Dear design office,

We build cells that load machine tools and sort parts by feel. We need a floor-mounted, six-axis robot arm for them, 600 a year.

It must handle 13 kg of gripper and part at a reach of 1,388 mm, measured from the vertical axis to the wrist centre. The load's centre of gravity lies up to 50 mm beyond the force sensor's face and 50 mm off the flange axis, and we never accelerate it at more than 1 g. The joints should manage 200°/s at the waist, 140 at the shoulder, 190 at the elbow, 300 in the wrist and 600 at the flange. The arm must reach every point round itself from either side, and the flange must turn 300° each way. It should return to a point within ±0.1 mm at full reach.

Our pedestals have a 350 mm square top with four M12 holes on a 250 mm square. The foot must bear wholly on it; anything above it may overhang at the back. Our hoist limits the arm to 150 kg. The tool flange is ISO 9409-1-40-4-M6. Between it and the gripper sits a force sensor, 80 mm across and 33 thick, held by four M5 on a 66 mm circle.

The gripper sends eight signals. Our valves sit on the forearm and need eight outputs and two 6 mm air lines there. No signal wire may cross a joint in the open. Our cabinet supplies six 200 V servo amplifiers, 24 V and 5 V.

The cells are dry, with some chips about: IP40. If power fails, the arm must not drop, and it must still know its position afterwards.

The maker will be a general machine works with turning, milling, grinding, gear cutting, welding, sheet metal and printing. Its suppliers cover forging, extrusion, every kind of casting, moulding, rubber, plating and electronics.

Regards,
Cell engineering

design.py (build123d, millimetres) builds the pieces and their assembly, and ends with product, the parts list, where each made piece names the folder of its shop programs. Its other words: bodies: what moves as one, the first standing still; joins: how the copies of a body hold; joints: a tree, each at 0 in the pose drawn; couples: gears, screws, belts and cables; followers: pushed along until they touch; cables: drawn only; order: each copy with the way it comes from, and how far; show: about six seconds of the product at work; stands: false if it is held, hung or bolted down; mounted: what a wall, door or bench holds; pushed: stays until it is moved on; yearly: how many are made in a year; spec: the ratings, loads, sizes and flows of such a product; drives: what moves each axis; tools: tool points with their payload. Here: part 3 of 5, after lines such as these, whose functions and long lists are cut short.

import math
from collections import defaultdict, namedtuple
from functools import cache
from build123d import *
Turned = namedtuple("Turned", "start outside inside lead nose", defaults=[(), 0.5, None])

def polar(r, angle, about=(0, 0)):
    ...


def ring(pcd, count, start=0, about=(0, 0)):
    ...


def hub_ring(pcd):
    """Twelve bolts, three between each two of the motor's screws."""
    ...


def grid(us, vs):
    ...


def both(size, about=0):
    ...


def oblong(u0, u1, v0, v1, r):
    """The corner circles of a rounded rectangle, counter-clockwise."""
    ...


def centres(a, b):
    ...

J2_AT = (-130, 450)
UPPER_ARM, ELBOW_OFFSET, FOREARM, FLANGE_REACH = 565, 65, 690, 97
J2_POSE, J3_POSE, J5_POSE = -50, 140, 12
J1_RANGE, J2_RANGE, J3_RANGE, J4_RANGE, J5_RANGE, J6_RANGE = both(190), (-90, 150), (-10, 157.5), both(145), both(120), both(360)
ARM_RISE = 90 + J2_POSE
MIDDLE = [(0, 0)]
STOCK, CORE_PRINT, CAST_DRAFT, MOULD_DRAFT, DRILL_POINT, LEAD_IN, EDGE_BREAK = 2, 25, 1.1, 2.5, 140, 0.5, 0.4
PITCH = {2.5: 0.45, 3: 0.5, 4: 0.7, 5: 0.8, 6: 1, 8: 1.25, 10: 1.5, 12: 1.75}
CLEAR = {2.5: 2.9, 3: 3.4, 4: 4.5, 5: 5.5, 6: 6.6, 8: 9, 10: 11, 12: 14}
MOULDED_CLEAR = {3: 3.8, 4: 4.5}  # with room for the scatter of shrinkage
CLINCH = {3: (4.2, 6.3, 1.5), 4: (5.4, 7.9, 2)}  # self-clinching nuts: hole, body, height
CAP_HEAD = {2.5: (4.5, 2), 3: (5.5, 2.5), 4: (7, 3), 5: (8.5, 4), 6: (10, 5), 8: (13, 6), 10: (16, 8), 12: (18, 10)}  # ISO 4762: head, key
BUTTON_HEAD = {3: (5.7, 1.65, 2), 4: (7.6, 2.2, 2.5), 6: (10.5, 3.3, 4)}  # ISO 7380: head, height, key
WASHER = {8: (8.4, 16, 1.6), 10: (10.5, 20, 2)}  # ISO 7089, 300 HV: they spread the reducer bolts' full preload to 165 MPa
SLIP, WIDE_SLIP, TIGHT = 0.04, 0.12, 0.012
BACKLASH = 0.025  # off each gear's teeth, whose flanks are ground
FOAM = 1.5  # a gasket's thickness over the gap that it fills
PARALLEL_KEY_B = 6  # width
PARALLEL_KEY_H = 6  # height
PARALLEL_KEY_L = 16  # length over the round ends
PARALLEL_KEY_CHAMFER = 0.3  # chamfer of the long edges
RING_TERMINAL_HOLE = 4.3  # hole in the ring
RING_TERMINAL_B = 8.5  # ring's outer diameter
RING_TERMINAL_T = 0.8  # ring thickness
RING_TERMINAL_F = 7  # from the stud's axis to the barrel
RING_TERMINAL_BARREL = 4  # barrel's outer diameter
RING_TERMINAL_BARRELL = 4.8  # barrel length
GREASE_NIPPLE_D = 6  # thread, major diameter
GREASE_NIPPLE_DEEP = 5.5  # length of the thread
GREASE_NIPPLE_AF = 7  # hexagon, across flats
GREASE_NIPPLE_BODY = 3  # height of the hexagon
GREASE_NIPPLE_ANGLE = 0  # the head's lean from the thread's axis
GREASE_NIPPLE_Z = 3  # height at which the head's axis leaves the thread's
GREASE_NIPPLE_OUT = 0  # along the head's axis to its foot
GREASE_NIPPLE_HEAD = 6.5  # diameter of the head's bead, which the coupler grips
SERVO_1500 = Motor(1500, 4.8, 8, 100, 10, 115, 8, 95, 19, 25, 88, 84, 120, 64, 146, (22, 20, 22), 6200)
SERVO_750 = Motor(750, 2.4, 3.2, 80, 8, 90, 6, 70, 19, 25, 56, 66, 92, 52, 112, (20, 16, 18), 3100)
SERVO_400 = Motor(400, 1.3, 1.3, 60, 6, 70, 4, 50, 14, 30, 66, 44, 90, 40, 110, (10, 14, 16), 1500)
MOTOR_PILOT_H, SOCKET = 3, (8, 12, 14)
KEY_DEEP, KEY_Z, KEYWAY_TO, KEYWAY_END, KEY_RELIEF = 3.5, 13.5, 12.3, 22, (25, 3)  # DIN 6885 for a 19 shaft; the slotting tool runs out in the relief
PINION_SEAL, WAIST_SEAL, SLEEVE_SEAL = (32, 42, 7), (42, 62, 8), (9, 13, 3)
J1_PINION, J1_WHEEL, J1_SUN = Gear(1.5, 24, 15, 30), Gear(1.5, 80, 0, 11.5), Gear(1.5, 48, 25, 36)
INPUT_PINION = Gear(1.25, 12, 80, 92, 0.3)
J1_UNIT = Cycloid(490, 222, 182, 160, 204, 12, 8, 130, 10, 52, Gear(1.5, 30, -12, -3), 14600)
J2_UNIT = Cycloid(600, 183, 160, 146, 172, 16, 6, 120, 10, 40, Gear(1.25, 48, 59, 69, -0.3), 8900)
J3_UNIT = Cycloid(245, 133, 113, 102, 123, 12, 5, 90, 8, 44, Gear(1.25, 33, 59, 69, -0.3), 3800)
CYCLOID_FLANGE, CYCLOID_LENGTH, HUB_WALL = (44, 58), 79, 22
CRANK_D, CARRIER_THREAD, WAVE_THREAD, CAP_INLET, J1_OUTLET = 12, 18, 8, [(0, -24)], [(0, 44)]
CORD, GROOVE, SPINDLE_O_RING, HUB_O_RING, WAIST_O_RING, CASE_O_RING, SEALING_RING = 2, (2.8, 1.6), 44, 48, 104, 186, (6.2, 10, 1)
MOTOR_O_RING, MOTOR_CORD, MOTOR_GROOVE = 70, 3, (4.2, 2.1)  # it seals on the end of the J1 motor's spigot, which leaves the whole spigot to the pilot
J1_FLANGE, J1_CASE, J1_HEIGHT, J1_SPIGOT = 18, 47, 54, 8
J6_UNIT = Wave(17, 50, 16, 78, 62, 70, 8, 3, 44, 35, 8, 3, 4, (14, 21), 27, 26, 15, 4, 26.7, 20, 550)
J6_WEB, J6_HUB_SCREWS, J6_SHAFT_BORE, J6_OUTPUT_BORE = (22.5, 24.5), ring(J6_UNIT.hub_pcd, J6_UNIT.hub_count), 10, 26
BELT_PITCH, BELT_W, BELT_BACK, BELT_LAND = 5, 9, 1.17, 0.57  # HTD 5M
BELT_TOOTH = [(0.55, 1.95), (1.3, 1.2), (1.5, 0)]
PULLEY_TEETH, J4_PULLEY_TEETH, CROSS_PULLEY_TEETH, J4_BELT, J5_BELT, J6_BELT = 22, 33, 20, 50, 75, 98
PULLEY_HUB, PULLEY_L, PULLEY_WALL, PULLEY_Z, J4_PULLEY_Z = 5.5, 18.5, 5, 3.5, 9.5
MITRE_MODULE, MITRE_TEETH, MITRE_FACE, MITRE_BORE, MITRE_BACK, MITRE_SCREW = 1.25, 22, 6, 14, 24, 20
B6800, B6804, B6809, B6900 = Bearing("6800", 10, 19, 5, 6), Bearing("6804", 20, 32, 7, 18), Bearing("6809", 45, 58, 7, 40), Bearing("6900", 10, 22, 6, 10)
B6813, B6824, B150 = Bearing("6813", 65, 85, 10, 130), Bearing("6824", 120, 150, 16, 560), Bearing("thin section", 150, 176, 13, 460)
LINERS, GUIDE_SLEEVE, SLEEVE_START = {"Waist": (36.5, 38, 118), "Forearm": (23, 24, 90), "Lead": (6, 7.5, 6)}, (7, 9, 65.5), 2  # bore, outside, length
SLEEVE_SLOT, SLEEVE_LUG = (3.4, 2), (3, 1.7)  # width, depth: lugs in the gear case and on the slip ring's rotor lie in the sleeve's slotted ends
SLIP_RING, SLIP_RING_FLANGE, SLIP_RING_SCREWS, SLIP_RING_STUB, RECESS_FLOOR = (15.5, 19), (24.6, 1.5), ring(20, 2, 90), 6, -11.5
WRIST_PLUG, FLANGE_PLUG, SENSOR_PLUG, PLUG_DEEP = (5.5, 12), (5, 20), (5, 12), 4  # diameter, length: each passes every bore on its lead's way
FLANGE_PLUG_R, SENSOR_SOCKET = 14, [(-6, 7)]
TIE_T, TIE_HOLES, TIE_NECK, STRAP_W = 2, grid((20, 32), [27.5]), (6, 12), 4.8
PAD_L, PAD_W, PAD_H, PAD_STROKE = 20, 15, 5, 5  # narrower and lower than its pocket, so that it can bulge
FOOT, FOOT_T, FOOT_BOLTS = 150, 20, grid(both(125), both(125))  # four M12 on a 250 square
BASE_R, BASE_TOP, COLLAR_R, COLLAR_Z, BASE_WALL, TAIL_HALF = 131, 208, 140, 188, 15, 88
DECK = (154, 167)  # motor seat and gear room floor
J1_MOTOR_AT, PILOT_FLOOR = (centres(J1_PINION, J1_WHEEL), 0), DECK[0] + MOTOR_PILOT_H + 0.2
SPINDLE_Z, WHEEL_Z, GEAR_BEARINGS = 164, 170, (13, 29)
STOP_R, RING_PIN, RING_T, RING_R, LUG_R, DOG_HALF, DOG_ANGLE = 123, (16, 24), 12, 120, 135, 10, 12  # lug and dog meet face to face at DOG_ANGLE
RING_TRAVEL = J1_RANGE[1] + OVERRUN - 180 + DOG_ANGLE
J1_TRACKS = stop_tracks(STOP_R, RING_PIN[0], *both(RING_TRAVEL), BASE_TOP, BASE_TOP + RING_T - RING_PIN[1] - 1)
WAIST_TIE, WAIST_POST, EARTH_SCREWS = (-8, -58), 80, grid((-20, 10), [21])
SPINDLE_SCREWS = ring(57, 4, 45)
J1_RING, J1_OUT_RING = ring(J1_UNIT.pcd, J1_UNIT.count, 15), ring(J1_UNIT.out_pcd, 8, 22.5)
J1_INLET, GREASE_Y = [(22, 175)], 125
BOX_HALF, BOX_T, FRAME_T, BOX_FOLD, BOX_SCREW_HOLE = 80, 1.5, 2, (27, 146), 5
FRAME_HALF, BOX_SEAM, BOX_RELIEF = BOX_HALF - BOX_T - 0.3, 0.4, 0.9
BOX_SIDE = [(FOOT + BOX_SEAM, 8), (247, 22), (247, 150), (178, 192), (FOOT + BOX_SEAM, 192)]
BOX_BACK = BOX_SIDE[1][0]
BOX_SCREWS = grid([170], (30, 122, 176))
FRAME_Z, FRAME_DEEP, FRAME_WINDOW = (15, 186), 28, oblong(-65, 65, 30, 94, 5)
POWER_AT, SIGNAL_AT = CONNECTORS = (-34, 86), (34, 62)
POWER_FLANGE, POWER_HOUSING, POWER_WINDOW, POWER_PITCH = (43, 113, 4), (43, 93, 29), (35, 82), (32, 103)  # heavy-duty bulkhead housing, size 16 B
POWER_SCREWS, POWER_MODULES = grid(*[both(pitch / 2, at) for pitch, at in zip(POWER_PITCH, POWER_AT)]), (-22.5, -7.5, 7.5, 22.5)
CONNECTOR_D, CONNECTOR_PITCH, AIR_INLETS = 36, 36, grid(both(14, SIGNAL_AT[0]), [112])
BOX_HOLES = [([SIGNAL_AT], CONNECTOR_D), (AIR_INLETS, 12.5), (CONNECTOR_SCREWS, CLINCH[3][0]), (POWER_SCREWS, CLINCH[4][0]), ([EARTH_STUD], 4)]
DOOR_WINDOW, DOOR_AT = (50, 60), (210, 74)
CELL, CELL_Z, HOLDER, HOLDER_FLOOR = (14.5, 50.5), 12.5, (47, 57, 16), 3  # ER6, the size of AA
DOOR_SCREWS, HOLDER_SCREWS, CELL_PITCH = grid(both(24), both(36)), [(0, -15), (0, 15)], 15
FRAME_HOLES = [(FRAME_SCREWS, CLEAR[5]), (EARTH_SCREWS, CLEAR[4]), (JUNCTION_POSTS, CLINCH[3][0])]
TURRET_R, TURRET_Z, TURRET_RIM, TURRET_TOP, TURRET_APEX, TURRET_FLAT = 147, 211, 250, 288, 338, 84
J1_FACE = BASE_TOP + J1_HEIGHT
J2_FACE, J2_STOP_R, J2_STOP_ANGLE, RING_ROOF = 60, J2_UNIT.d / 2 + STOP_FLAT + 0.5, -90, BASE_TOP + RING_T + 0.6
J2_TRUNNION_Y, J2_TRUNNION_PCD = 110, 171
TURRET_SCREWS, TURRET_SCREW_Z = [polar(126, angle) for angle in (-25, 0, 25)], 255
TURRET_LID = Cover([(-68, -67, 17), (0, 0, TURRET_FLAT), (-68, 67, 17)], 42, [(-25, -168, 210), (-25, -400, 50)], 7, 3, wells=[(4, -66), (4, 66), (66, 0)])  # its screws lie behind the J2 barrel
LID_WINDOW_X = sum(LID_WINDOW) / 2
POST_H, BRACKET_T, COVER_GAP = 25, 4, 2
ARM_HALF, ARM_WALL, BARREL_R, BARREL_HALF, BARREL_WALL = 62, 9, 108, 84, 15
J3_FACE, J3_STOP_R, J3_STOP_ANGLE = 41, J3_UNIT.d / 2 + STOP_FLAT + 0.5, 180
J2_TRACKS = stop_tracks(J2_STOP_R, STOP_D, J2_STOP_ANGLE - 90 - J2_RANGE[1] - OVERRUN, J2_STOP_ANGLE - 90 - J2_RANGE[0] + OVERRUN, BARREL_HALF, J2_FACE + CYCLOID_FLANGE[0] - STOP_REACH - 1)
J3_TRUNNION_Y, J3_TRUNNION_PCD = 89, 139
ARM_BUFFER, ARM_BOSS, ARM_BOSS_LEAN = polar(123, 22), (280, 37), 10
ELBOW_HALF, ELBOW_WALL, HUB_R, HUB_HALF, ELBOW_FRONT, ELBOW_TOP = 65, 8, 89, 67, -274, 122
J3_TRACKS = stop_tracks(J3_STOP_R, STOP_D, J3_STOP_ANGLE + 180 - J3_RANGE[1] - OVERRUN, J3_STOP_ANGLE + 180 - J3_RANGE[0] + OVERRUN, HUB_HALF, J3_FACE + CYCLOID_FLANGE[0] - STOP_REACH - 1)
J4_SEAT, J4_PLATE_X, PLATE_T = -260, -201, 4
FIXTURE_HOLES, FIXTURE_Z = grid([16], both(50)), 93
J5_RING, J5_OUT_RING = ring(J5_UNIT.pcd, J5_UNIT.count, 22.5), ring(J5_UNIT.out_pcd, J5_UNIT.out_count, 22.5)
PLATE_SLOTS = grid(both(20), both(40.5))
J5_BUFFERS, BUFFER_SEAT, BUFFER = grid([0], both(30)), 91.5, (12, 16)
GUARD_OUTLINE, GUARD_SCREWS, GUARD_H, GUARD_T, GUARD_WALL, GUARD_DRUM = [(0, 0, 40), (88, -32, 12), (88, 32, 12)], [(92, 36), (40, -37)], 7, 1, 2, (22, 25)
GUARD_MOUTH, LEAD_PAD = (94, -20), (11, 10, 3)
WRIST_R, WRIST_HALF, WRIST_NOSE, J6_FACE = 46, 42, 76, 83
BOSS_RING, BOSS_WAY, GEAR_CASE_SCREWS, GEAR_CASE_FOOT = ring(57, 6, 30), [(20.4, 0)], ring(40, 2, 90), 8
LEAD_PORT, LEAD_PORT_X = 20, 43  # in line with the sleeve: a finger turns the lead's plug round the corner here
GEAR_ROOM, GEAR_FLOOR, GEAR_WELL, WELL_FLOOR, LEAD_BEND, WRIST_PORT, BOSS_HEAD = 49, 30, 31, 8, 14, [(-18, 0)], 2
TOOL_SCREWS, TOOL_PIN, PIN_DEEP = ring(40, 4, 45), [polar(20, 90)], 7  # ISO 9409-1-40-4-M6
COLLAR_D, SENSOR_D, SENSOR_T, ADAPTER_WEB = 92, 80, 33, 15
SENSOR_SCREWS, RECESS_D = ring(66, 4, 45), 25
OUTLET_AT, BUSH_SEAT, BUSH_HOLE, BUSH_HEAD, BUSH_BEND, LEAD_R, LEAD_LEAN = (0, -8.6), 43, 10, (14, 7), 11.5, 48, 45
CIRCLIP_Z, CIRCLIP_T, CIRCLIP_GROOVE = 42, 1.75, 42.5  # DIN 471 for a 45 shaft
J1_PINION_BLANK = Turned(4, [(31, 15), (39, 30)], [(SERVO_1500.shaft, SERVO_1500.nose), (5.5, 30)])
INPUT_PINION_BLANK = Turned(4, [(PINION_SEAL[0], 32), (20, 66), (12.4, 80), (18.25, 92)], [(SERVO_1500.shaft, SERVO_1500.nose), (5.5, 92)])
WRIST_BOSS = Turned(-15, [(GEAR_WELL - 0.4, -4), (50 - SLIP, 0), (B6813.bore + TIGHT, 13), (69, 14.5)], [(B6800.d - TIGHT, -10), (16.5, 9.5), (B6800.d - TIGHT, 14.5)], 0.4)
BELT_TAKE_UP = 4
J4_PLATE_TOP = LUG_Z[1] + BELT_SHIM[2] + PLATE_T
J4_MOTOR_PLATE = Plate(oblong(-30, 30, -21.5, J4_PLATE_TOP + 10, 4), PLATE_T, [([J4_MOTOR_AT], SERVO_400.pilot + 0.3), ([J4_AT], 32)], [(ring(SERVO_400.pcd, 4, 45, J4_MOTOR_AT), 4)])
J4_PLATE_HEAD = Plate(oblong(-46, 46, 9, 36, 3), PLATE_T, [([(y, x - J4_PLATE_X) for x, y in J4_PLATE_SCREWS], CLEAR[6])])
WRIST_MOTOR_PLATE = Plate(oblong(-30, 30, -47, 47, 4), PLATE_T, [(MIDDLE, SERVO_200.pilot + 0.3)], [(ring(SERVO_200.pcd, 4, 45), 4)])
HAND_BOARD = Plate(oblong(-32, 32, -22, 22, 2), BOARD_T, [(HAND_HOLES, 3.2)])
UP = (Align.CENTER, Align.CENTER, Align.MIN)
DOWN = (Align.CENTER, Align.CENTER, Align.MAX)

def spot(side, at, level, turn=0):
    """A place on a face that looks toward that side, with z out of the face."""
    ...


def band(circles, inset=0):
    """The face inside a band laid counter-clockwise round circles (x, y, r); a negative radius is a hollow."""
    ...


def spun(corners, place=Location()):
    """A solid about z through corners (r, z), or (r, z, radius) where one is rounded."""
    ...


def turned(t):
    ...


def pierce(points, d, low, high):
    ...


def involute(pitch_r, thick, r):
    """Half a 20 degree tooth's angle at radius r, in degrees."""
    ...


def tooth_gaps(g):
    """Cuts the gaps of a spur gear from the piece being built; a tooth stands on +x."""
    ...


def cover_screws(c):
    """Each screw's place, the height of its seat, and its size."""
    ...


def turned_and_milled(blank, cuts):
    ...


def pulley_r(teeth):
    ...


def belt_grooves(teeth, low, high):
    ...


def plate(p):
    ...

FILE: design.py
def make_hand_board():
    return plate(HAND_BOARD)


def make_j4_motor_plate():
    half, corner = SERVO_400.size / 2, oblong(0, J4_PLATE_TOP, 0, 40, 2 * PLATE_T)
    with BuildPart() as hanger:
        add(plate(J4_MOTOR_PLATE))
        split(bisect_by=Plane.XZ.offset(2 * PLATE_T - J4_PLATE_TOP))
        with BuildSketch(Plane.YZ):
            add(band(corner))
            add(band(corner, PLATE_T), mode=Mode.SUBTRACT)
            with Locations((J4_PLATE_TOP, 0)):
                Rectangle(6 * PLATE_T, 6 * PLATE_T, mode=Mode.INTERSECT)
        extrude(amount=half, both=True)
        add(Plane.XZ.offset(-J4_PLATE_TOP) * plate(J4_PLATE_HEAD))
    return hanger.part


def make_wrist_motor_plate():
    with BuildPart() as sheet:
        add(plate(WRIST_MOTOR_PLATE))
        with BuildSketch():
            with Locations(*PLATE_SLOTS):
                SlotCenterToCenter(BELT_TAKE_UP, CLEAR[4])
        extrude(amount=PLATE_T, mode=Mode.SUBTRACT)
    return sheet.part


def make_tie_bracket():
    x, y = TIE_HOLES[-1]
    with BuildPart() as bracket:
        with BuildSketch() as flag:
            Polygon((-8, -8), (14, -8), (14, y - 5), (x + 5, y - 5), (x + 5, y + 5), (6, y + 5), (6, 8), (-8, 8), align=None)
            fillet(flag.vertices(), 2)
            with Locations(*grid([0], both(TIE_NECK[1] / 2 + 2))):
                RectangleRounded(TIE_NECK[0], 4, 0.5, mode=Mode.SUBTRACT)
        extrude(amount=TIE_T)
        pierce(TIE_HOLES, CLEAR[4], 0, TIE_T)
    return bracket.part


def make_box_frame():
    low, high = FRAME_Z
    with BuildPart() as frame:
        extrude(Plane.XZ.offset(-low) * band(oblong(*both(FRAME_HALF), 0, 60, 2 * FRAME_T)), high - low, dir=(0, 1, 0))
        extrude(Plane.XZ.offset(-low) * band(oblong(*both(FRAME_HALF), 0, 60, 2 * FRAME_T), FRAME_T), high - low, dir=(0, 1, 0), mode=Mode.SUBTRACT)
        split(bisect_by=Plane.XY.offset(FRAME_DEEP), keep=Keep.BOTTOM)
        extrude(band(FRAME_WINDOW), FRAME_T, mode=Mode.SUBTRACT)
        for points, d in FRAME_HOLES:
            pierce(points, d, 0, FRAME_T)
        with BuildSketch(Plane.YZ):
            with Locations(*[(z, x - FOOT) for x, z in BOX_SCREWS]):
                Circle(CLINCH[4][0] / 2)
        extrude(amount=BOX_HALF, both=True, mode=Mode.SUBTRACT)
    return frame.part


def make_connector_box():
    bend = 2 * BOX_T
    with BuildPart() as box:
        with BuildSketch(Plane.XZ):  # bottom, back, slope and top are one strip
            with BuildLine():
                FilletPolyline(*BOX_SIDE, radius=bend)
                offset(amount=BOX_T, side=Side.LEFT)
            make_face()
        extrude(amount=BOX_HALF - BOX_T - BOX_SEAM, both=True)
        with BuildSketch(Plane.XZ.offset(BOX_HALF - BOX_T), Plane.XZ.offset(-BOX_HALF)):
            Polygon(*BOX_SIDE, align=None)
            Rectangle(2 * (BOX_BACK - BOX_T - 2 * BOX_SEAM), 500, mode=Mode.INTERSECT)
            with Locations(*BOX_SCREWS):
                Circle(BOX_SCREW_HOLE / 2, mode=Mode.SUBTRACT)
        extrude(amount=BOX_T)
        with Locations(*[(BOX_BACK, y, sum(BOX_FOLD) / 2) for y in both(BOX_HALF)]):
            Box(2 * bend, 2 * bend, BOX_FOLD[1] - BOX_FOLD[0] + 2 * BOX_RELIEF, mode=Mode.SUBTRACT)
        with BuildSketch(Plane.XY.offset(BOX_FOLD[0])):  # the sides fold from the back
            add(band(oblong(0, BOX_BACK, *both(BOX_HALF), bend)))
            add(band(oblong(0, BOX_BACK, *both(BOX_HALF), bend), BOX_T), mode=Mode.SUBTRACT)
            Rectangle(2 * (BOX_BACK - bend), 3 * BOX_HALF, mode=Mode.SUBTRACT)
        extrude(amount=BOX_FOLD[1] - BOX_FOLD[0])
        with BuildSketch(Plane.XZ):  # battery window in the near side
            with Locations(DOOR_AT):
                RectangleRounded(*DOOR_WINDOW, 2)
                with Locations(*DOOR_SCREWS):
                    Circle(CLINCH[3][0] / 2)
        extrude(amount=BOX_HALF, mode=Mode.SUBTRACT)
        with BuildSketch(Plane.YZ.offset(BOX_BACK)):
            with Locations(POWER_AT):
                RectangleRounded(*POWER_WINDOW, 2)
            for points, d in BOX_HOLES:
                with Locations(*points):
                    Circle(d / 2)
        extrude(amount=-BOX_T, mode=Mode.SUBTRACT)
    return box.part

# ================================================================ Sintered nylon guides
def make_lead_guard():
    """A tray on the fork's near ear. The lead's slack lies flat in it, and its drum keeps that off the pulley's hub."""
    with BuildPart() as guard:
        extrude(band(GUARD_OUTLINE), GUARD_H + GUARD_T)
        with BuildSketch():
            add(band(GUARD_OUTLINE, GUARD_WALL))
            with Locations(GUARD_MOUTH):
                Rectangle(2 * LEAD_PAD[0], LEAD_PAD[1] + 1)
            with Locations(*GUARD_SCREWS):
                Circle(5, mode=Mode.SUBTRACT)
        extrude(amount=GUARD_H, mode=Mode.SUBTRACT)
        with Locations((0, 0, GUARD_H)):
            Cylinder(GUARD_DRUM[1] / 2, GUARD_H - 1.2, align=DOWN)
        pierce(MIDDLE, GUARD_DRUM[0], 0, GUARD_H + GUARD_T)
        pierce(GUARD_SCREWS, CLEAR[3], 0, GUARD_H + GUARD_T)
        Box(50, 5, 20, align=(Align.MAX, Align.CENTER, Align.CENTER), mode=Mode.SUBTRACT)  # the key's way to the pulley's set screws, where no lead comes
    return guard.part


def make_gear_case():
    """It fills the wrist's bore, and the narrow gap round it keeps the grease on the mitre gears. The lead passes outside it, in a groove."""
    top, groove = WRIST_HALF + WRIST_BOSS.outside[0][1] - 0.3, BOSS_WAY[0][0] - LINERS["Lead"][0] / 2
    with BuildPart() as case:
        add(turned(Turned(-GEAR_FLOOR, [(GEAR_ROOM - 0.4, top)])))
        well = spun([(0, WELL_FLOOR), (GEAR_WELL / 2, WELL_FLOOR, 5), (GEAR_WELL / 2, top + 1), (0, top + 1)])
        add([well, spot("-X", (0, 0), 0) * well], mode=Mode.SUBTRACT)
        with Locations(spot("-X", (0, 0), -SLEEVE_START)):
            Cylinder(GUIDE_SLEEVE[1] / 2 + 0.1, WELL_FLOOR, align=UP, mode=Mode.SUBTRACT)
            Box(GUIDE_SLEEVE[1] + 1, *SLEEVE_LUG, align=UP)
            Cylinder(GUIDE_SLEEVE[0] / 2, 2 * GEAR_ROOM, mode=Mode.SUBTRACT)
        with BuildSketch(Plane.XZ):
            add(band(oblong(3, GEAR_ROOM, -5, 2 * top, 2)))
            add(band(oblong(-GEAR_ROOM, groove, 2.5, 3 * top, LEAD_BEND - 0.5)), mode=Mode.SUBTRACT)
        extrude(amount=7, both=True, mode=Mode.SUBTRACT)
        pierce(GEAR_CASE_SCREWS, MOULDED_CLEAR[3], -GEAR_FLOOR, top)
        pierce(GEAR_CASE_SCREWS, CAP_HEAD[3][0] + 0.7, GEAR_CASE_FOOT - GEAR_FLOOR, top)
        with Locations(spot("+Y", WRIST_PORT[0], 0)):
            Cylinder(2, GEAR_ROOM, mode=Mode.SUBTRACT)
        pierce(J5_OUT_RING, CAP_HEAD[4][0] + 0.6, -GEAR_FLOOR, 4.5 - GEAR_FLOOR)  # room for the J5 screws' heads
        pierce(MIDDLE, 24, -GEAR_FLOOR, -GEAR_WELL / 2 - 2)
    return case.part


# ================================================================ Bought parts
def hexagon(across, low, high, mode=Mode.ADD):
    corners = [(*at, low) for at in ring(across / math.cos(math.pi / 6), 6)]
    extrude(Face(Wire.make_polygon(corners)), high - low, dir=(0, 0, 1), mode=mode)


@cache
def make_cap_screw(d, length):
    head, key = CAP_HEAD[d]
    with BuildPart() as screw:
        add(turned(Turned(-length, [(d, 0), (head, d)], (), 0.08 * d)))
        hexagon(key, 0.45 * d, d, Mode.SUBTRACT)
    return screw.part


@cache
def make_button_screw(d, length):
    head, height, key = BUTTON_HEAD[d]
    with BuildPart() as screw:
        add(spun([(0, -length), (0.4 * d, -length), (d / 2, 0.1 * d - length), (d / 2, 0), (head / 2, 0), (head / 2, height, 0.85 * height), (0, height)]))
        hexagon(key, 0.3 * height, height, Mode.SUBTRACT)
    return screw.part


@cache
def make_set_screw(d, length):
    with BuildPart() as screw:
        add(turned(Turned(-length, [(d, 0)], (), 0.4)))
        hexagon(d / 2, -length / 2, 0, Mode.SUBTRACT)
    return screw.part


@cache
def make_standoff(d, length):
    with BuildPart() as post:
        hexagon(CAP_HEAD[d][0], 0, length)
        Cylinder(d / 2, 2 * d, align=DOWN)
        pierce(MIDDLE, d, length - 2 * d, length)
    return post.part


@cache
def make_ring(bore, d, thick):
    return turned_and_milled(Turned(0, [(d, thick)], [(bore, thick)], 0.15), {})


def make_liner(bore, d, length):
    return make_ring(bore, d - SLIP, length)


@cache
def make_dowel(d, length):
    return turned_and_milled(Turned(0, [(d, length)]), {})


def make_wear_strip(trunnion):
    bore, top = trunnion.inside[0]
    return make_liner(bore - 1, bore, top - trunnion.start + 2)


def make_stop_pad():
    with BuildPart() as pad:
        with BuildSketch():
            SlotOverall(PAD_L - WIDE_SLIP, PAD_W)
        extrude(amount=PAD_H)
    return pad.part


def make_slip_ring_case():
    with BuildPart() as case:
        add(turned(Turned(0, [(SLIP_RING[0] - WIDE_SLIP, SLIP_RING[1] - SLIP_RING_FLANGE[1]), (SLIP_RING_FLANGE[0], SLIP_RING[1])], (), 0.3)))
        pierce(MIDDLE, GUIDE_SLEEVE[0] - 0.2, 0, SLIP_RING[1] - 3)
        pierce(SLIP_RING_SCREWS, CLEAR[2.5], 0, SLIP_RING[1])
    return case.part


def make_slip_ring_rotor():
    with BuildPart() as rotor:
        add(turned(Turned(-SLIP_RING_STUB, [(GUIDE_SLEEVE[0] - 0.3, SLIP_RING[1] - 3.2)], (), 0.3)))
        with Locations((0, 0, -0.3)):
            Box(SLEEVE_LUG[0], GUIDE_SLEEVE[1] - 0.5, SLEEVE_LUG[1], align=DOWN)
        pierce(MIDDLE, WRIST_PLUG[0], -SLIP_RING_STUB, PLUG_DEEP - SLIP_RING_STUB)
    return rotor.part


def make_port_plug():
    return turned_and_milled(Turned(-6, [(LEAD_PORT + WIDE_SLIP, 0), (LEAD_PORT + 4, 2)]), {})


def make_lead_bush():
    """Its halves close round the lead and bend it over toward +x."""
    d, height = BUSH_HEAD
    with BuildPart() as bush:
        add(spun([(0, -5), (BUSH_HOLE / 2 - 1, -5), ((BUSH_HOLE + WIDE_SLIP) / 2, -3.5), ((BUSH_HOLE + WIDE_SLIP) / 2, 0), (d / 2, 0), (d / 2, height, 1), (0, height)]))
        with Locations(spot("+Y", (BUSH_BEND, LEAD_R - BUSH_SEAT - BUSH_BEND), 0)):
            Torus(BUSH_BEND, 2, mode=Mode.SUBTRACT)
        split(bisect_by=Plane((d / 4, 0, height), z_dir=(-1, 0, 2)), keep=Keep.BOTTOM)  # its back slopes down into the collar
    return bush.part


def make_valve_socket():
    with BuildPart() as socket:
        add(turned(Turned(-20, [(12, 0), (16, 3)])))
        pierce(MIDDLE, 9, -5, 3)
    return socket.part


def make_parallel_key_key():
    with BuildPart() as key:
        with BuildSketch():
            SlotOverall(PARALLEL_KEY_L, PARALLEL_KEY_B)
        extrude(amount=PARALLEL_KEY_H)
        chamfer(key.faces().sort_by(Axis.Z)[0].edges() + key.faces().sort_by(Axis.Z)[-1].edges(), PARALLEL_KEY_CHAMFER)
    return key.part


@cache
def make_circlip():
    with BuildPart() as clip:
        with BuildSketch():
            Circle(CIRCLIP_GROOVE / 2 + 3.5)
            Circle(CIRCLIP_GROOVE / 2, mode=Mode.SUBTRACT)
            with Locations((CIRCLIP_GROOVE / 2, 0)):
                Rectangle(12, 4, mode=Mode.SUBTRACT)
        extrude(amount=CIRCLIP_T)
    return clip.part


@cache
def make_o_ring(bore, cord=CORD):
    with BuildPart() as seal:
        Torus((bore + cord) / 2, cord / 2)
    return seal.part


def o_ring_groove(bore, level):
    add(spun([((bore + CORD + u * GROOVE[0]) / 2, level + v * GROOVE[1]) for u, v in ((-1, -1), (1, -1), (1, 1), (-1, 1))]), mode=Mode.SUBTRACT)


@cache
def make_shaft_seal(bore, d, width):
    r, room = bore / 2, (d - bore) / 2
    case = [(0.93, 0), (1, 0.1), (1, 0.9), (0.93, 1), (0.72, 1), (0.72, 0.28)]
    lip = [(0.3, 0.28), (0.36, 0.88), (0.23, 0.95), (0, 0.72), (0.2, 0.28), (0.22, 0)]
    with BuildPart() as seal:
        add(spun([(r + a * room, b * width) for a, b in case] + [(r + a * width, b * width) for a, b in lip]))
    return seal.part


def race(b):
    return b.bore + 0.32 * (b.d - b.bore)


@cache
def make_inner_ring(b):
    return turned_and_milled(Turned(0, [(race(b), b.width)], [(b.bore, b.width)], 0.3), {})


@cache
def make_outer_ring(b):
    return turned_and_milled(Turned(0, [(b.d, b.width)], [(b.d + b.bore - race(b), 0.7), (race(b) + 0.1, b.width - 0.7), (b.d + b.bore - race(b), b.width)], 0.3), {})


@cache
def make_stator(m):
    """A servo motor's flange lies on z = 0 and its shaft points up."""
    with BuildPart() as stator:
        with BuildSketch():
            Rectangle(m.size, m.size)
            Circle(0.66 * m.size, mode=Mode.INTERSECT)
        extrude(amount=-m.flange)
        with BuildSketch():
            RegularPolygon(m.size / 2, 8, major_radius=False, rotation=22.5)
        extrude(amount=-m.stator)
        add(turned(Turned(-1, [(m.pilot - SLIP, MOTOR_PILOT_H)])))
        pierce(ring(m.pcd, 4, 45), CLEAR[m.screw], -m.flange, 0)
        pierce(MIDDLE, m.shaft + 0.1, -m.stator, MOTOR_PILOT_H)
        pierce(MIDDLE, 0.56 * m.size + 1, -m.stator, -m.flange - 3)
    return stator.part


@cache
def make_rotor(m):
    with BuildPart() as rotor:
        add(turned(Turned(-m.brake - 10, [(m.shaft, 2 - m.stator), (0.56 * m.size, -m.flange - 5), (m.shaft, m.nose)])))
        if m.shaft == SERVO_1500.shaft:
            with BuildSketch(Plane.YZ.offset(m.shaft / 2 - KEY_DEEP)):
                with Locations((0, KEY_Z)):
                    SlotOverall(PARALLEL_KEY_L, PARALLEL_KEY_B, rotation=90)
            extrude(amount=PARALLEL_KEY_H, mode=Mode.SUBTRACT)
            pierce(MIDDLE, 5, m.nose - 16, m.nose)
        else:
            with Locations((m.shaft - 0.5, 0, MOTOR_PILOT_H + 1)):
                Box(m.shaft, m.shaft, m.nose, align=UP, mode=Mode.SUBTRACT)
    return rotor.part


def motor_sockets(m):
    """The middles of the power and the encoder socket."""
    return Vector((m.brake_d + m.plug[0]) / 2 - 1, 0, -(m.stator + m.brake) / 2), Vector((m.encoder_d + SOCKET[0]) / 2 - 1, 0, -(m.brake + m.length) / 2)


@cache
def make_brake(m):
    with BuildPart() as brake:
        add(turned(Turned(-m.brake, [(m.brake_d, -m.stator)], [(m.shaft + 0.1, -m.stator)])))
        with Locations(motor_sockets(m)[0]):
            Box(*m.plug)
    return brake.part


@cache
def make_encoder(m):
    with BuildPart() as encoder:
        add(turned(Turned(-m.length, [(m.encoder_d, -m.brake)], (), 1.5)))
        pierce(MIDDLE, m.shaft + 1, -m.brake - 11, -m.brake)
        with Locations(motor_sockets(m)[1]):
            Box(*SOCKET)
    return encoder.part


def crank_circle(u):
    return 2 * centres(u.crank, J1_SUN if u is J1_UNIT else INPUT_PINION)


def drain(u):
    return [(0, u.pcd / 2)]


@cache
def make_cycloid_case(u):
    """J2 and J3: the carrier's face lies on z = 0, and the crank gears turn under the cap at the far end."""
    cap = u.carrier + 5
    low, high = CYCLOID_FLANGE
    with BuildPart() as case:
        add(turned(Turned(4, [(u.body - SLIP, low), (u.d, high), (cap, CYCLOID_LENGTH)])))
        add(turned(Turned(3, [(u.carrier + 0.1, high + 0.4), (u.carrier - 2, 72), (12, 76.5)], (), 0.1)), mode=Mode.SUBTRACT)
        pierce(ring(u.pcd, u.count, 180 / u.count), CLEAR[u.screw], low, high)
        pierce(CAP_INLET, 6, 72, CYCLOID_LENGTH)
        pierce(drain(u), 6, high - 9, high)  # its gallery starts at the output bearing, so that grease must pass the discs to leave
        pierce([(0, (u.body + u.carrier) / 4)], 3, 7, high - 6)
        with Locations(spot("+Y", (0, 8.5), u.carrier / 2 - 1)):
            Cylinder(1.2, (u.body - u.carrier) / 4 + 1, align=UP, mode=Mode.SUBTRACT)
        with Locations(spot("+Y", (0, high - 7.5), u.pcd / 2)):
            Cylinder(1.2, u.pcd / 2 - (u.body + u.carrier) / 4, align=DOWN, mode=Mode.SUBTRACT)
    return case.part


@cache
def make_cycloid_carrier(u):
    with BuildPart() as carrier:
        add(turned(Turned(0, [(u.carrier - SLIP, CYCLOID_FLANGE[1])], [(PINION_SEAL[0] + 4, CYCLOID_FLANGE[1])])))
        pierce(ring(crank_circle(u), 2), CRANK_D + 0.1, 20, CYCLOID_FLANGE[1])
        pierce(hub_ring(u.out_pcd), u.out_screw, 0, CARRIER_THREAD)
        o_ring_groove(HUB_O_RING, 0)
    return carrier.part


@cache
def make_crank(u):
    g = u.crank
    with BuildPart() as crank:
        with Locations((0, 0, g.low)):
            Cylinder(g.module * (g.teeth / 2 + 1 + g.shift), g.high - g.low, align=UP)
        tooth_gaps(g)
        with Locations((0, 0, g.low)):
            Cylinder(CRANK_D / 2, 36, align=UP if u is J1_UNIT else DOWN)
    return crank.part


@cache
def make_hollow_cycloid_case():
    u = J1_UNIT
    with BuildPart() as case:
        add(turned(Turned(-J1_SPIGOT, [(u.body - WIDE_SLIP, 0), (u.d, J1_FLANGE), (u.body + 4, J1_CASE)], [(170, -1), (u.carrier + 0.1, J1_CASE)])))
        pierce(J1_RING, CLEAR[u.screw], 0, J1_FLANGE)
        o_ring_groove(CASE_O_RING, 0)
    return case.part


@cache
def make_hollow_cycloid_carrier():
    u = J1_UNIT
    with BuildPart() as carrier:
        add(turned(Turned(-1, [(u.carrier - SLIP, J1_HEIGHT)], [(66, J1_HEIGHT)])))
        pierce(ring(crank_circle(u), 2, 90), CRANK_D + 0.1, -1, 26)
        pierce(J1_OUT_RING, u.out_screw, J1_HEIGHT - CARRIER_THREAD, J1_HEIGHT)
        pierce(J1_OUTLET, 6, -1, J1_HEIGHT)  # the grease's way up through the discs
        o_ring_groove(WAIST_O_RING, J1_HEIGHT)
    return carrier.part


def wave_neck(u):
    return max(u.bore + 5, 16)


@cache
def make_wave_case(u):
    """The output's face lies on z = 0, and the input looks up."""
    with BuildPart() as case:
        add(turned(Turned(u.neck, [(u.body - SLIP, u.flange[0]), (u.d, u.flange[1]), (u.body - SLIP, u.back)], [(u.out + 0.1, 12.3), (wave_neck(u) + 0.1, u.back - 3), (u.hub + 2, u.back)])))
        pierce(ring(u.pcd, u.count, 180 / u.count), CLEAR[u.screw], *u.flange)
    return case.part


@cache
def make_wave_output(u):
    with BuildPart() as output:
        add(turned(Turned(0, [(u.out - SLIP, 12)], [(J6_OUTPUT_BORE if u is J6_UNIT else u.bore, 12)] if u.bore else ())))
        pierce(ring(u.out_pcd, u.out_count, 180 / u.out_count), u.out_screw, 0, WAVE_THREAD)
    return output.part


@cache
def make_wave_generator(u):
    with BuildPart() as shaft:
        add(turned(Turned(12.4, [(wave_neck(u), u.back - 2.6), (u.hub - SLIP, u.end)], [(u.bore, u.end)] if u.bore else (), 0.3)))
        if u is J6_UNIT:
            add(turned(Turned(J6_WEB[0], [(u.bore + 2, J6_WEB[1])], [(J6_SHAFT_BORE, J6_WEB[1])], 0.1)))
            pierce(J6_HUB_SCREWS, CLEAR[2.5], *J6_WEB)
        else:
            pierce(ring(u.hub_pcd, u.hub_count), 3, u.end - 6, u.end)
    return shaft.part


@cache
def make_stock_pulley(teeth, bore):
    r = pulley_r(teeth)
    with BuildPart() as pulley:
        add(turned(Turned(0, [(bore + 2 * PULLEY_WALL, PULLEY_HUB), (2 * r + 6, PULLEY_HUB + 1), (2 * r, PULLEY_L - 1), (2 * r + 6, PULLEY_L)], [(bore, PULLEY_L)], 0.2)))
        belt_grooves(teeth, PULLEY_HUB + 1, PULLEY_L - 1)
        with Locations(*[spot(side, (0, PULLEY_HUB / 2), 0) for side in ("+X", "+Y")]):
            Cylinder(1.5, r, align=UP, mode=Mode.SUBTRACT)
    return pulley.part


@cache
def make_belt(teeth, driven, span):
    """Round the driven pulley at the origin and the motor's at x = span."""
    r1, r2 = (n * BELT_PITCH / math.tau for n in (driven, PULLEY_TEETH))
    leave, run = math.acos((r1 - r2) / span), math.sqrt(span ** 2 - (r1 - r2) ** 2)

    def along(s, deep):
        s = math.remainder(s, teeth * BELT_PITCH)
        past = abs(s) - r1 * (math.pi - leave)
        share = min(max(past / run, 0), 1)
        angle, r = leave - min(past, 0) / r1 - max(past - run, 0) / r2, r1 + (r2 - r1) * share - BELT_LAND - deep
        return span * share + r * math.cos(angle), math.copysign(r * math.sin(angle), s)

    tooth = [(-u, deep) for u, deep in BELT_TOOTH[::-1]] + BELT_TOOTH
    with BuildPart() as belt:
        inside = Wire.make_polygon([along(k * BELT_PITCH + u, deep) for k in range(teeth) for u, deep in tooth])
        extrude(Pos(0, 0, -BELT_W / 2) * Face(band([(0, 0, r1), (span, 0, r2)], -BELT_BACK).outer_wire(), [inside]), BELT_W, dir=(0, 0, 1))
    return belt.part


@cache
def make_mitre_gear():
    """The pitch cone's tip lies at the origin."""
    m, cone = MITRE_MODULE, MITRE_MODULE * MITRE_TEETH / math.sqrt(2)
    toe = 1 - MITRE_FACE / cone

    def back(rise, scale=1):
        return (cone + rise) / math.sqrt(2) * scale, (cone - rise) / math.sqrt(2) * scale

    def flank(rise, hand, scale):
        r, z = back(rise, scale)
        return (*polar(r, hand * (180 / MITRE_TEETH - math.sqrt(2) * involute(cone, math.pi * m / 2 - BACKLASH, cone + rise))), z)

    rises = [m * k for k in (-1.25, -0.8, -0.35, 0.1, 0.55, 1.1)]
    with BuildPart() as gear:
        add(spun([(MITRE_BORE / 2, back(-1.6 * m, toe)[1]), back(-1.6 * m, toe), back(m, toe), back(m), back(-3 * m), (back(-3 * m)[0], MITRE_BACK), (MITRE_BORE / 2, MITRE_BACK)]))
        edge = [Vector(flank(rise, hand, 1)) for hand in (-1, 1) for rise in rises[::hand]]
        gap = Solid.make_loft([Wire.make_polygon([p * (reach / (p.X + p.Z)) for p in edge]) for reach in (0.8 * cone, 1.6 * cone)], True)
        add([Rot(0, 0, (k + 0.5) * 360 / MITRE_TEETH) * gap for k in range(MITRE_TEETH)], mode=Mode.SUBTRACT)
        with Locations(spot("+X", (0, MITRE_SCREW), 0)):
            Cylinder(1.5, 12, align=UP, mode=Mode.SUBTRACT)
    return gear.part


@cache
def make_clinch_nut(d):
    hole, body, height = CLINCH[d]
    return turned_and_milled(Turned(-0.9, [(hole, 0), (body, height)], [(d, height)], 0.05), {})


@cache
def make_earth_terminal():
    with BuildPart() as terminal:
        with BuildSketch():
            Circle(RING_TERMINAL_B / 2)
            Rectangle(RING_TERMINAL_F + 0.6, 0.85 * RING_TERMINAL_BARREL, align=(Align.MIN, Align.CENTER))
            Circle(RING_TERMINAL_HOLE / 2, mode=Mode.SUBTRACT)
        extrude(amount=RING_TERMINAL_T)
        with BuildSketch(Plane.YZ.offset(RING_TERMINAL_F)):
            with Locations((0, RING_TERMINAL_BARREL / 2 + 0.1)):
                Circle(RING_TERMINAL_BARREL / 2)
                Circle(RING_TERMINAL_BARREL / 2 - RING_TERMINAL_T, mode=Mode.SUBTRACT)
        extrude(amount=RING_TERMINAL_BARRELL)
    return terminal.part


def make_cable_tie(loop):
    x, y, r = loop[0]
    with BuildPart() as tie:
        with BuildSketch():
            add(band(loop, -1.2))
            with Locations((x, y + r + 2.8)):
                Rectangle(6, 5)  # its head
            add(band(loop), mode=Mode.SUBTRACT)
        extrude(amount=STRAP_W / 2, both=True)
    return tie.part


def make_pad(size):
    with BuildPart() as pad:
        Box(*size, align=DOWN)
    return pad.part


@cache
def make_buffer():
    return turned_and_milled(Turned(-7, [(4, 0), BUFFER]), {})


def make_grease_nipple_nipple():
    lean = math.radians(GREASE_NIPPLE_ANGLE)
    along = (math.sin(lean), 0, math.cos(lean))
    with BuildPart() as nipple:
        Cylinder(GREASE_NIPPLE_D / 2, GREASE_NIPPLE_DEEP, align=(Align.CENTER, Align.CENTER, Align.MAX))
        chamfer(nipple.edges().group_by(Axis.Z)[0], 0.6)
        with BuildSketch():
            RegularPolygon(GREASE_NIPPLE_AF / 2, 6, major_radius=False, rotation=30)  # a flat faces +x
        extrude(amount=GREASE_NIPPLE_BODY)
        with BuildSketch(Plane(origin=(0, 0, GREASE_NIPPLE_Z), x_dir=(along[2], 0, -along[0]), z_dir=(0, -1, 0))):  # half the head
            f = GREASE_NIPPLE_OUT
            Polygon((0, 0), (3, 0), (3, f), (2.45, f + 1.4), (2.45, f + 2.8), (GREASE_NIPPLE_HEAD / 2, f + 3.8), (GREASE_NIPPLE_HEAD / 2, f + 4.9), (1.6, f + 7.5), (0, f + 7.5), align=None)
        revolve(axis=Axis((0, 0, GREASE_NIPPLE_Z), along))
        with Locations(Plane(origin=(0, 0, GREASE_NIPPLE_Z), x_dir=(along[2], 0, -along[0]), z_dir=along).offset(GREASE_NIPPLE_OUT + 7.5)):
            Cylinder(1, 1, mode=Mode.SUBTRACT)
            with Locations((0, 0, -0.9)):
                Sphere(0.9)  # the ball that closes it
        with Locations((0, 0, -GREASE_NIPPLE_DEEP)):
            Cylinder(1.25, GREASE_NIPPLE_DEEP + GREASE_NIPPLE_Z, align=(Align.CENTER, Align.CENTER, Align.MIN), mode=Mode.SUBTRACT)
    return nipple.part


def make_power_connector():
    """Four modules in a frame: one of twelve small contacts, and three with three large and four small ones each."""
    width, length, height = POWER_HOUSING
    with BuildPart() as socket:
        for w, l, h in (POWER_FLANGE, POWER_HOUSING, (POWER_WINDOW[0] - 1, POWER_WINDOW[1] - 1, -14)):
            extrude(band(oblong(*both(w / 2), *both(l / 2), 4)), h)
        extrude(Pos(0, 0, height) * band(oblong(*both(width / 2 - 4), *both(length / 2 - 4), 2)), -14, mode=Mode.SUBTRACT)
        for d, points in ((3.6, grid((-11, 0, 11), POWER_MODULES[1:])), (1.6, grid(both(5.5), [v for at in POWER_MODULES[1:] for v in both(4, at)])),
                          (1.6, grid(range(-10, 11, 4), both(3, POWER_MODULES[0]))), (4, grid([0], both(36)))):  # the last two earth the frame
            with Locations(*[(*at, height - 14) for at in points]):
                Cylinder(d / 2, 11, align=UP)
        with Locations(*[(0, v, height - 9) for v in both(length / 2 - 24)]):  # pins for the hood's locking levers
            Cylinder(3, width + 10, rotation=(0, 90, 0))
        pierce(grid(*[both(pitch / 2) for pitch in POWER_PITCH]), CLEAR[4], 0, POWER_FLANGE[2])
    return socket.part


@cache
def make_connector(*rings):
    with BuildPart() as socket:
        extrude(band(oblong(*both(23), *both(23), 4)), 3)
        add(turned(Turned(-14, [(CONNECTOR_D - 1, 2), (36, 18), (39, 30)], (), 1)))
        pierce(MIDDLE, 32, 12, 30)
        with Locations(*[(*at, 12) for pcd, count in rings for at in ring(pcd, count)]):
            Cylinder(0.8, 10, align=UP)
        with Locations((0, 16, 12)):
            Box(3, 2, 16, align=UP)
        pierce(grid(both(CONNECTOR_PITCH / 2), both(CONNECTOR_PITCH / 2)), CLEAR[3], 0, 3)
    return socket.part


@cache
def make_air_union():
    with BuildPart() as union:
        add(turned(Turned(-18, [(10, -12), (12, 1), (11, 14)])))
        hexagon(14, 0, 5)
        pierce(MIDDLE, 6, -18, 14)
    return union.part


@cache
def make_nut(d, across, height):
    with BuildPart() as nut:
        hexagon(across, 0, height)
        pierce(MIDDLE, d, 0, height)
    return nut.part


@cache
def make_air_fitting():
    with BuildPart() as fitting:
        add(turned(Turned(-4, [(5, 1), (10, 18)])))
        hexagon(10, 0, 8)
        pierce(MIDDLE, 6, 4, 18)
        pierce(MIDDLE, 2.5, -4, 4)
    return fitting.part


@cache
def make_cell_holder():
    with BuildPart() as holder:
        Box(*HOLDER, align=UP)
        with Locations(*[(k * CELL_PITCH, 0, CELL_Z) for k in (-1, 0, 1)]):
            Cylinder(CELL[0] / 2, CELL[1], rotation=(90, 0, 0), mode=Mode.SUBTRACT)
        pierce(HOLDER_SCREWS, CLEAR[3], 0, HOLDER_FLOOR)
        pierce(HOLDER_SCREWS, 6.5, HOLDER_FLOOR, CELL_Z)
    return holder.part


@cache
def make_cell():
    return turned_and_milled(Turned(0, [(CELL[0], CELL[1] - 1.2), (5, CELL[1])]), {})


@cache
def make_plug(length, width, height):
    with BuildPart() as plug:
        Box(length, width, height, align=UP)
        with Locations((0, width / 2, height / 2)):
            Box(length / 3, 1.2, height / 2, align=UP)  # its key and latch
    return plug.part


@cache
def make_force_sensor():
    with BuildPart() as sensor:
        add(turned(Turned(0, [(SENSOR_D, 24), (SENSOR_D - 3, 25), (SENSOR_D, SENSOR_T)])))
        pierce(SENSOR_SCREWS, CLEAR[5], 0, 8)
        pierce(SENSOR_SCREWS, 9.5, 8, SENSOR_T)
        pierce(TOOL_SCREWS + TOOL_PIN, 6, SENSOR_T - 8, SENSOR_T)
        pierce(MIDDLE, RECESS_D, SENSOR_T - 6, SENSOR_T)
        pierce(SENSOR_SOCKET, SENSOR_PLUG[0], 0, PLUG_DEEP)
    return sensor.part


# ================================================================ Where each copy sits, and the order in which it goes in
WORLD = Location()
ARM = Pos(J2_AT[0], 0, J2_AT[1]) * Rot(0, -ARM_RISE, 0)
ELBOW = ARM * Pos(UPPER_ARM, 0, 0) * Rot(0, 180 - J3_POSE, 0)
FORE = ELBOW * Pos(-FOREARM, 0, ELBOW_OFFSET)
WRIST = FORE * Rot(0, -J5_POSE, 0)
TOOL = WRIST * spot("-X", (0, 0), -FLANGE_REACH)
FLIP = Rot(180, 0, 0)
PLACES, BODIES, STANDARD, MOTORS = defaultdict(list), defaultdict(list), {}, {}
ORDER, JOINS, JOINTS, COUPLES = [], [], [], []
BENCHES = [ORDER]


def xyz(v):
    return [round(c, 4) for c in v]


def up(place, way=1):
    return xyz(Plane(place).z_dir * way)


def lift(z):
    return Pos(0, 0, z)


def copy(piece, body, place):
    PLACES[piece].append(place)
    BODIES[body].append(f"{piece}-{len(PLACES[piece])}")
    return BODIES[body][-1]


def step(copies, way, path=None):
    BENCHES[-1].append({"put": copies, **({} if not BENCHES[-1] else {"path": path} if path else {"from": way, "travel": 260})})


def put(piece, body, *places, way=1, into=None, join="press", path=None):
    """Fits copies of a piece along their own z."""
    copies = [copy(piece, body, place) for place in places]
    step(copies, up(places[0], way), path)
    JOINS.extend([name, into, join] for name in copies if into)
    return copies[0]


def begin(group):
    BENCHES[-1].append({"group": group, "steps": []})
    BENCHES.append(BENCHES[-1][-1]["steps"])


def finish(way, path=None):
    BENCHES.pop()
    step(["@" + BENCHES[-1][-1]["group"]], way, path)


def thread(d, points, start, end, male=False, pitch=None):
    return [{"male": male, "d": d, "pitch": pitch or PITCH[d], "from": [*at, start], "to": [*at, end]} for at in points]


def on(place, points, level=0):
    return [place * Pos(*at, level) for at in points]


def face(frame, side, points, level):
    return [frame * spot(side, at, level) for at in points]


def screws(d, length, body, places, kind="Cap screw", path=None, lock=", thread lock"):
    standard, finish_name = {"Cap screw": ("ISO4762", "blackened steel"), "Button screw": ("ISO7380", "zinc steel"), "Set screw": ("ISO4026", "blackened steel")}[kind]
    STANDARD[f"{kind} M{d}x{length}{lock}"] = {"bought": f"{standard} M{d}x{length}", "finish": finish_name}
    put(f"{kind} M{d}x{length}{lock}", body, *places, path=path)


def reducer_bolts(d, length, body, places):
    """Class 12.9, on hardened washers."""
    STANDARD[f"Washer M{d}"] = {"bought": f"ISO7089 M{d}", "finish": "blackened steel"}
    put(f"Washer M{d}", body, *[place * lift(-WASHER[d][2]) for place in places])
    screws(d, length, body, places)


def standoffs(d, length, body, places):
    STANDARD[f"Standoff M{d}x{length}"] = {"bought": f"male-female hexagon standoff M{d} x {length} + {2 * d}, steel", "material": "steel", "finish": "zinc steel",
                                          "threads": thread(d, MIDDLE, 0, -2 * d, True) + thread(d, MIDDLE, length, length - 2 * d)}
    put(f"Standoff M{d}x{length}", body, *places)


def bearing(b, place, outer, inner, way=1, joins=("press", "press")):
    """outer and inner: each ring's body, and the copy that it sits in or on. With one join only, the inner ring slides."""
    rings = [copy(f"Bearing {b.name} {which} ring", body, place) for which, (body, _) in (("outer", outer), ("inner", inner))]
    JOINS.extend([name, seat, join] for name, (_, seat), join in zip(rings, (outer, inner), joins))
    step(rings, up(place, way))


def hinge(name, parent, body, place, limits=None, pose=0):
    JOINTS.append({"name": name, "type": "hinge", "on": parent, "moves": body, "at": xyz(place.position), "axis": up(place), **({"range": [v - pose for v in limits]} if limits else {})})


def motor(axis, m, body, place, turn=0):
    """Returns the rotor's place."""
    rotor = place * Rot(0, 0, turn)
    parts = [copy(f"Servo {m.watts} W {part}", body, place) for part in ("stator", "brake", "encoder")] + [copy(f"Servo {m.watts} W rotor", f"{axis} rotor", rotor)]
    step(parts, up(place))
    hinge(f"{axis} rotor", body, f"{axis} rotor", place)
    MOTORS[axis] = (m, body, place, [parts[0], parts[-1]])
    return rotor


def geared_motor(axis, m, body, place, gear, blank, end_screw, length, turn=0):
    begin(f"{axis} motor")
    rotor = motor(axis, m, body, place, turn)
    step([copy("Key", f"{axis} rotor", rotor * spot("+X", (0, KEY_Z), m.shaft / 2 - KEY_DEEP, 90))], xyz(Plane(rotor).x_dir))
    name = put(gear, f"{axis} rotor", rotor)
    screws(5, end_screw, f"{axis} rotor", [rotor * lift(blank.outside[-1][1])])
    finish(up(place, -1))
    screws(m.screw, length, body, on(place * FLIP, ring(m.pcd, 4, 45), m.flange))
    return name


def stock_pulley(piece, bore, body, place):
    name = put(piece, body, place)
    for side, flat_depth in (("+X", 0.5), ("+Y", 0)):
        screws(3, 4, body, [place * spot(side, (0, PULLEY_HUB / 2), bore / 2 - flat_depth + 4)], "Set screw")
    return name


def belted_motor(axis, m, body, place, holder, holder_place, level=PULLEY_Z, turn=0, path=None):
    begin(f"{axis} motor")
    name = stock_pulley("Timing pulley", m.shaft, f"{axis} rotor", motor(axis, m, body, place, turn) * lift(level))
    step([copy(holder, body, holder_place)], up(place))
    screws(m.screw, 10, body, on(place * FLIP, ring(m.pcd, 4, 45), m.flange))
    finish(up(place), path)
    return name


def belt(axis, body, place, drive, pulleys):
    name = copy(f"{axis} belt", body, place)
    ORDER.append({"put": [name], "in_place": "threaded"})
    COUPLES.append({"follows": f"{axis} rotor", "drive": drive, "between": pulleys, "belt": name})


def cycloid(axis, u, fixed, moving, seat, place, start=0):
    case, carrier, cranks = copy(f"{axis} reducer case", fixed, seat), copy(f"{axis} reducer carrier", moving, place), []
    for k, angle in enumerate((start, start + 180), 1):
        crank = place * Rot(0, 0, angle) * Pos(crank_circle(u) / 2, 0, 0) * Rot(0, 0, 180 + 180 / u.crank.teeth)
        cranks.append(copy(f"{axis} reducer crank", f"{axis} crank {k}", crank))
        hinge(f"{axis} crank {k}", moving, f"{axis} crank {k}", crank * lift(u.crank.low))
        COUPLES.append({"follows": f"{axis} crank {k}", "drive": axis, "ratio": -u.pins, "between": [cranks[-1], carrier], "unit": True})
    step([case, carrier, *cranks], up(place))


def strain_wave(axis, u, fixed, moving, place, turn=0, way=1, output=None):
    """Returns the wave generator's place."""
    shaft = place * Rot(0, 0, turn)
    parts = [copy(f"{axis} reducer case", fixed, place), copy(f"{axis} reducer output", moving, output or place), copy(f"{axis} wave generator", f"{axis} input", shaft)]
    step(parts, up(place, way))
    hinge(f"{axis} input", fixed, f"{axis} input", place * lift(u.flange[1]))
    COUPLES.append({"follows": f"{axis} input", "drive": axis, "ratio": -u.ratio, "between": [parts[2], parts[1]], "unit": True})
    return shaft


def lid(piece, foam, c, body, place, length, casting, hand=1, foam_place=None):
    step([copy(foam, body, foam_place or place)], up(place))
    JOINS.append([BODIES[body][-1], casting, "glue"])
    if c is TURRET_LID:  # its cheek gaskets are stuck on at the bench, and slide down between the cheeks with it
        sides = [place * Pos(LID_WINDOW_X, 0) * Rot(0, 0, turn) * Pos(0, -TURRET_FLAT, c.gap) * Rot(90 - MOULD_DRAFT, 0, 0) * Pos(0, (FOAM - 1) * c.gap) for turn in (0, 180)]
        begin("turret lid")
        shell = put(piece, body, place * lift(c.gap))
        for side in sides:
            put("Cheek gasket", body, side, into=shell, join="glue")
        finish(up(place))
    else:
        put(piece, body, place * lift(c.gap))
    seats = defaultdict(list)
    for (x, y), level, size in cover_screws(c):
        deep = level - c.seat > c.wall
        seats[size, 5 * math.ceil((level - c.seat + BRACKET_T) / 5) if deep else length, "Button screw" if deep else "Cap screw"].append(place * Pos(x, hand * y, level + c.gap))
    for (size, long, kind), places in seats.items():
        screws(size, long, body, places, kind, lock=", nylon patch")  # a liquid lock would crack ABS

def fit_waist():
    put("Base", "base", WORLD)
    hinge("J1", "base", "shoulder", lift(BASE_TOP + J1_FLANGE), J1_RANGE)
    put("Spindle O-ring", "base", lift(SPINDLE_Z - GROOVE[1] / 2))
    spindle = put("J1 spindle", "base", lift(SPINDLE_Z))
    put("Waist liner", "base", lift(SPINDLE_Z - 2), into=spindle, join="glue")
    screws(4, 12, "base", on(WORLD, SPINDLE_SCREWS, SPINDLE_Z + 4))  # their thread lock, like that of the motor's screws, seals the holes in the gear room's floor
    begin("centre gear")
    gear = put("Centre gear", "centre gear", lift(WHEEL_Z))
    wheel = put("J1 wheel", "centre gear", lift(WHEEL_Z), way=-1, into=gear)
    bearing(B6809, lift(WHEEL_Z + GEAR_BEARINGS[0]), ("centre gear", gear), ("base", spindle), -1)
    put("Gear spacer", "base", lift(WHEEL_Z + GEAR_BEARINGS[0] + B6809.width))  # the press pushes the lower inner ring through it
    bearing(B6809, lift(WHEEL_Z + GEAR_BEARINGS[1]), ("centre gear", gear), ("base", spindle))
    finish([0, 0, 1])
    hinge("centre gear", "base", "centre gear", lift(WHEEL_Z + 18))
    put("Circlip", "base", lift(SPINDLE_Z + CIRCLIP_Z), into=spindle, join="snap")
    put("Motor O-ring", "base", spot("-Z", J1_MOTOR_AT, (DECK[0] + MOTOR_PILOT_H + PILOT_FLOOR + MOTOR_GROOVE[1]) / 2))
    small = geared_motor("J1", SERVO_1500, "base", spot("+Z", J1_MOTOR_AT, DECK[0], 90), "J1 pinion", J1_PINION_BLANK, 16, 22, 180 / J1_PINION.teeth)
    put("Case O-ring", "base", lift(BASE_TOP + 0.8))
    cycloid("J1", J1_UNIT, "base", "shoulder", lift(BASE_TOP), lift(BASE_TOP), 90)
    COUPLES.append({"follows": "centre gear", "drive": "J1 crank 1", "ratio": -J1_UNIT.crank.teeth / J1_SUN.teeth - 1 / J1_UNIT.pins, "between": [gear, "J1 reducer crank-1"], "planet": True})
    COUPLES.append({"follows": "J1 rotor", "drive": "centre gear", "ratio": -J1_WHEEL.teeth / J1_PINION.teeth, "between": [small, wheel]})
    screws(8, 30, "base", on(WORLD, J1_RING, BASE_TOP + J1_FLANGE))
    put("Grease nipple", "base", *face(WORLD, "+Y", J1_INLET, GREASE_Y))
    stop_pads(J1_TRACKS[0], "base", WORLD, "+Z", "Base-1")
    begin("stop ring")  # the shoulder drags it along, so that J1 stops beyond a full turn
    put("Ring pin", "stop ring", Pos(STOP_R, 0, BASE_TOP + RING_T - RING_PIN[1]), into=put("Stop ring", "stop ring", lift(BASE_TOP)))
    finish([0, 0, 1])
    hinge("stop ring", "base", "stop ring", lift(BASE_TOP + RING_T / 2), both(round(RING_TRAVEL, 1)))
    put("Waist O-ring", "shoulder", lift(J1_FACE - 0.8))
    begin("shoulder")
    shoulder = put("Shoulder", "shoulder", WORLD)
    put("Waist seal", "shoulder", lift(J1_FACE + 10) * FLIP, into=shoulder)
    finish([0, 0, 1])
    reducer_bolts(10, 30, "shoulder", on(WORLD, J1_OUT_RING, TURRET_TOP - 11))
    grease_plug("shoulder", *on(WORLD, J1_OUTLET, TURRET_TOP))  # grease goes in under the reducer and leaves over it
    tie("Waist", "base", spot("-Z", WAIST_TIE, DECK[0], 180), WAIST_POST)  # the harness is laid through waist and cheek before the lid goes on
    screws(6, 8, "shoulder", on(WORLD, TURRET_SCREWS, TURRET_SCREW_Z), "Button screw", lock="")
    lid("Turret lid", "Turret lid gasket", TURRET_LID, "shoulder", lift(TURRET_TOP), 12, shoulder)


def stop_pads(track, body, frame, side, casting):
    inward, hand = math.degrees((PAD_L - track.width) / 2 / track.r), 1 if side == "+Z" else -1
    put("Stop pad", body, *[frame * spot(side, polar(track.r, angle), track.floor, hand * angle + 90) for angle in (track.start + inward, track.end - inward)], into=casting, join="glue")


def grease_plug(body, place):
    put("Sealing ring", body, place)
    screws(6, 8, body, [place * lift(SEALING_RING[2])], "Button screw", lock="")


def fit_fork_joint(axis, u, m, fixed, fork, moving, frame, link, half, level, b, trunnion, trunnion_y, pcd, track, stop_angle, motor_screw, clock):
    """J2 and J3: the link goes between the fork's sides, the reducer in from the far side, bolts, motor and trunnion from the near side."""
    unit, case = frame * spot("+Y", (0, 0), level), fork * spot("+Y", (0, 0), level)
    begin(moving)
    casting = put(link, moving, frame)
    put("Pinion seal", moving, unit * lift(-8), into=casting)
    bearing(b, frame * spot("-Y", (0, 0), b.width - half), (moving, casting), (fixed, f"{trunnion}-1"), joins=("glue", "press"))  # the compound sets after the trunnion is in, so in line with the reducer
    stop_pads(track, moving, frame, "+Y", casting)
    finish([0, 0, 1])
    put("Stop pin", fixed, fork * spot("+Y", polar(track.r, stop_angle), level + CYCLOID_FLANGE[0], -stop_angle))  # the reducer's flange shuts it in
    put("Hub O-ring", moving, unit * lift(0.8))
    cycloid(axis, u, fixed, moving, case, unit)
    screws(u.screw, 25, fixed, on(case, ring(u.pcd, u.count, 180 / u.count), CYCLOID_FLANGE[1]))
    put("Grease nipple", fixed, *on(case, CAP_INLET, CYCLOID_LENGTH))
    grease_plug(fixed, *on(case, drain(u), CYCLOID_FLANGE[1]))
    reducer_bolts(u.out_screw, 25, moving, on(unit * FLIP, hub_ring(u.out_pcd), HUB_WALL - u.out_screw - 1))
    small = geared_motor(axis, m, moving, unit * lift(-HUB_WALL) * Rot(0, 0, clock), "Input pinion", INPUT_PINION_BLANK, 80, motor_screw)
    COUPLES.append({"follows": f"{axis} rotor", "drive": f"{axis} crank 1", "ratio": -u.crank.teeth / INPUT_PINION.teeth, "between": [small, f"{axis} reducer crank-1"]})
    seat = fork * spot("-Y", (0, 0), -trunnion_y)
    put(trunnion, fixed, seat)
    screws(u.screw, 16, fixed, on(seat, ring(pcd, 6, 30), 6))
    put(f"{axis} wear strip", fixed, seat * lift(7) * FLIP, way=-1, into=f"{trunnion}-1", join="glue")  # it keeps the harness off the steel


def fit_shoulder_and_elbow():
    fork = Pos(J2_AT[0], 0, J2_AT[1])
    hinge("J2", "shoulder", "upper arm", ARM * spot("-Y", (0, 0), 0), J2_RANGE, J2_POSE)
    fit_fork_joint("J2", J2_UNIT, SERVO_1500, "shoulder", fork, "upper arm", ARM, "Upper arm", BARREL_HALF, J2_FACE, B150, "Shoulder trunnion", J2_TRUNNION_Y, J2_TRUNNION_PCD, J2_TRACKS[0], J2_STOP_ANGLE, 22, 0)
    put("Buffer", "upper arm", ARM * spot("-Y", ARM_BUFFER, -ARM_HALF))  # the knob beside the barrel; it meets nothing, as J2 stops on its pin
    fork = ARM * Pos(UPPER_ARM, 0, 0)
    hinge("J3", "upper arm", "elbow", ELBOW * spot("-Y", (0, 0), 0), J3_RANGE, J3_POSE)
    fit_fork_joint("J3", J3_UNIT, SERVO_750, "upper arm", fork, "elbow", ELBOW, "Elbow block", HUB_HALF, J3_FACE, B6824, "Elbow trunnion", J3_TRUNNION_Y, J3_TRUNNION_PCD, J3_TRACKS[0], J3_STOP_ANGLE, 20, -90)
    screws(6, 8, "elbow", on(ELBOW, FIXTURE_HOLES, FIXTURE_Z), "Button screw", lock="")
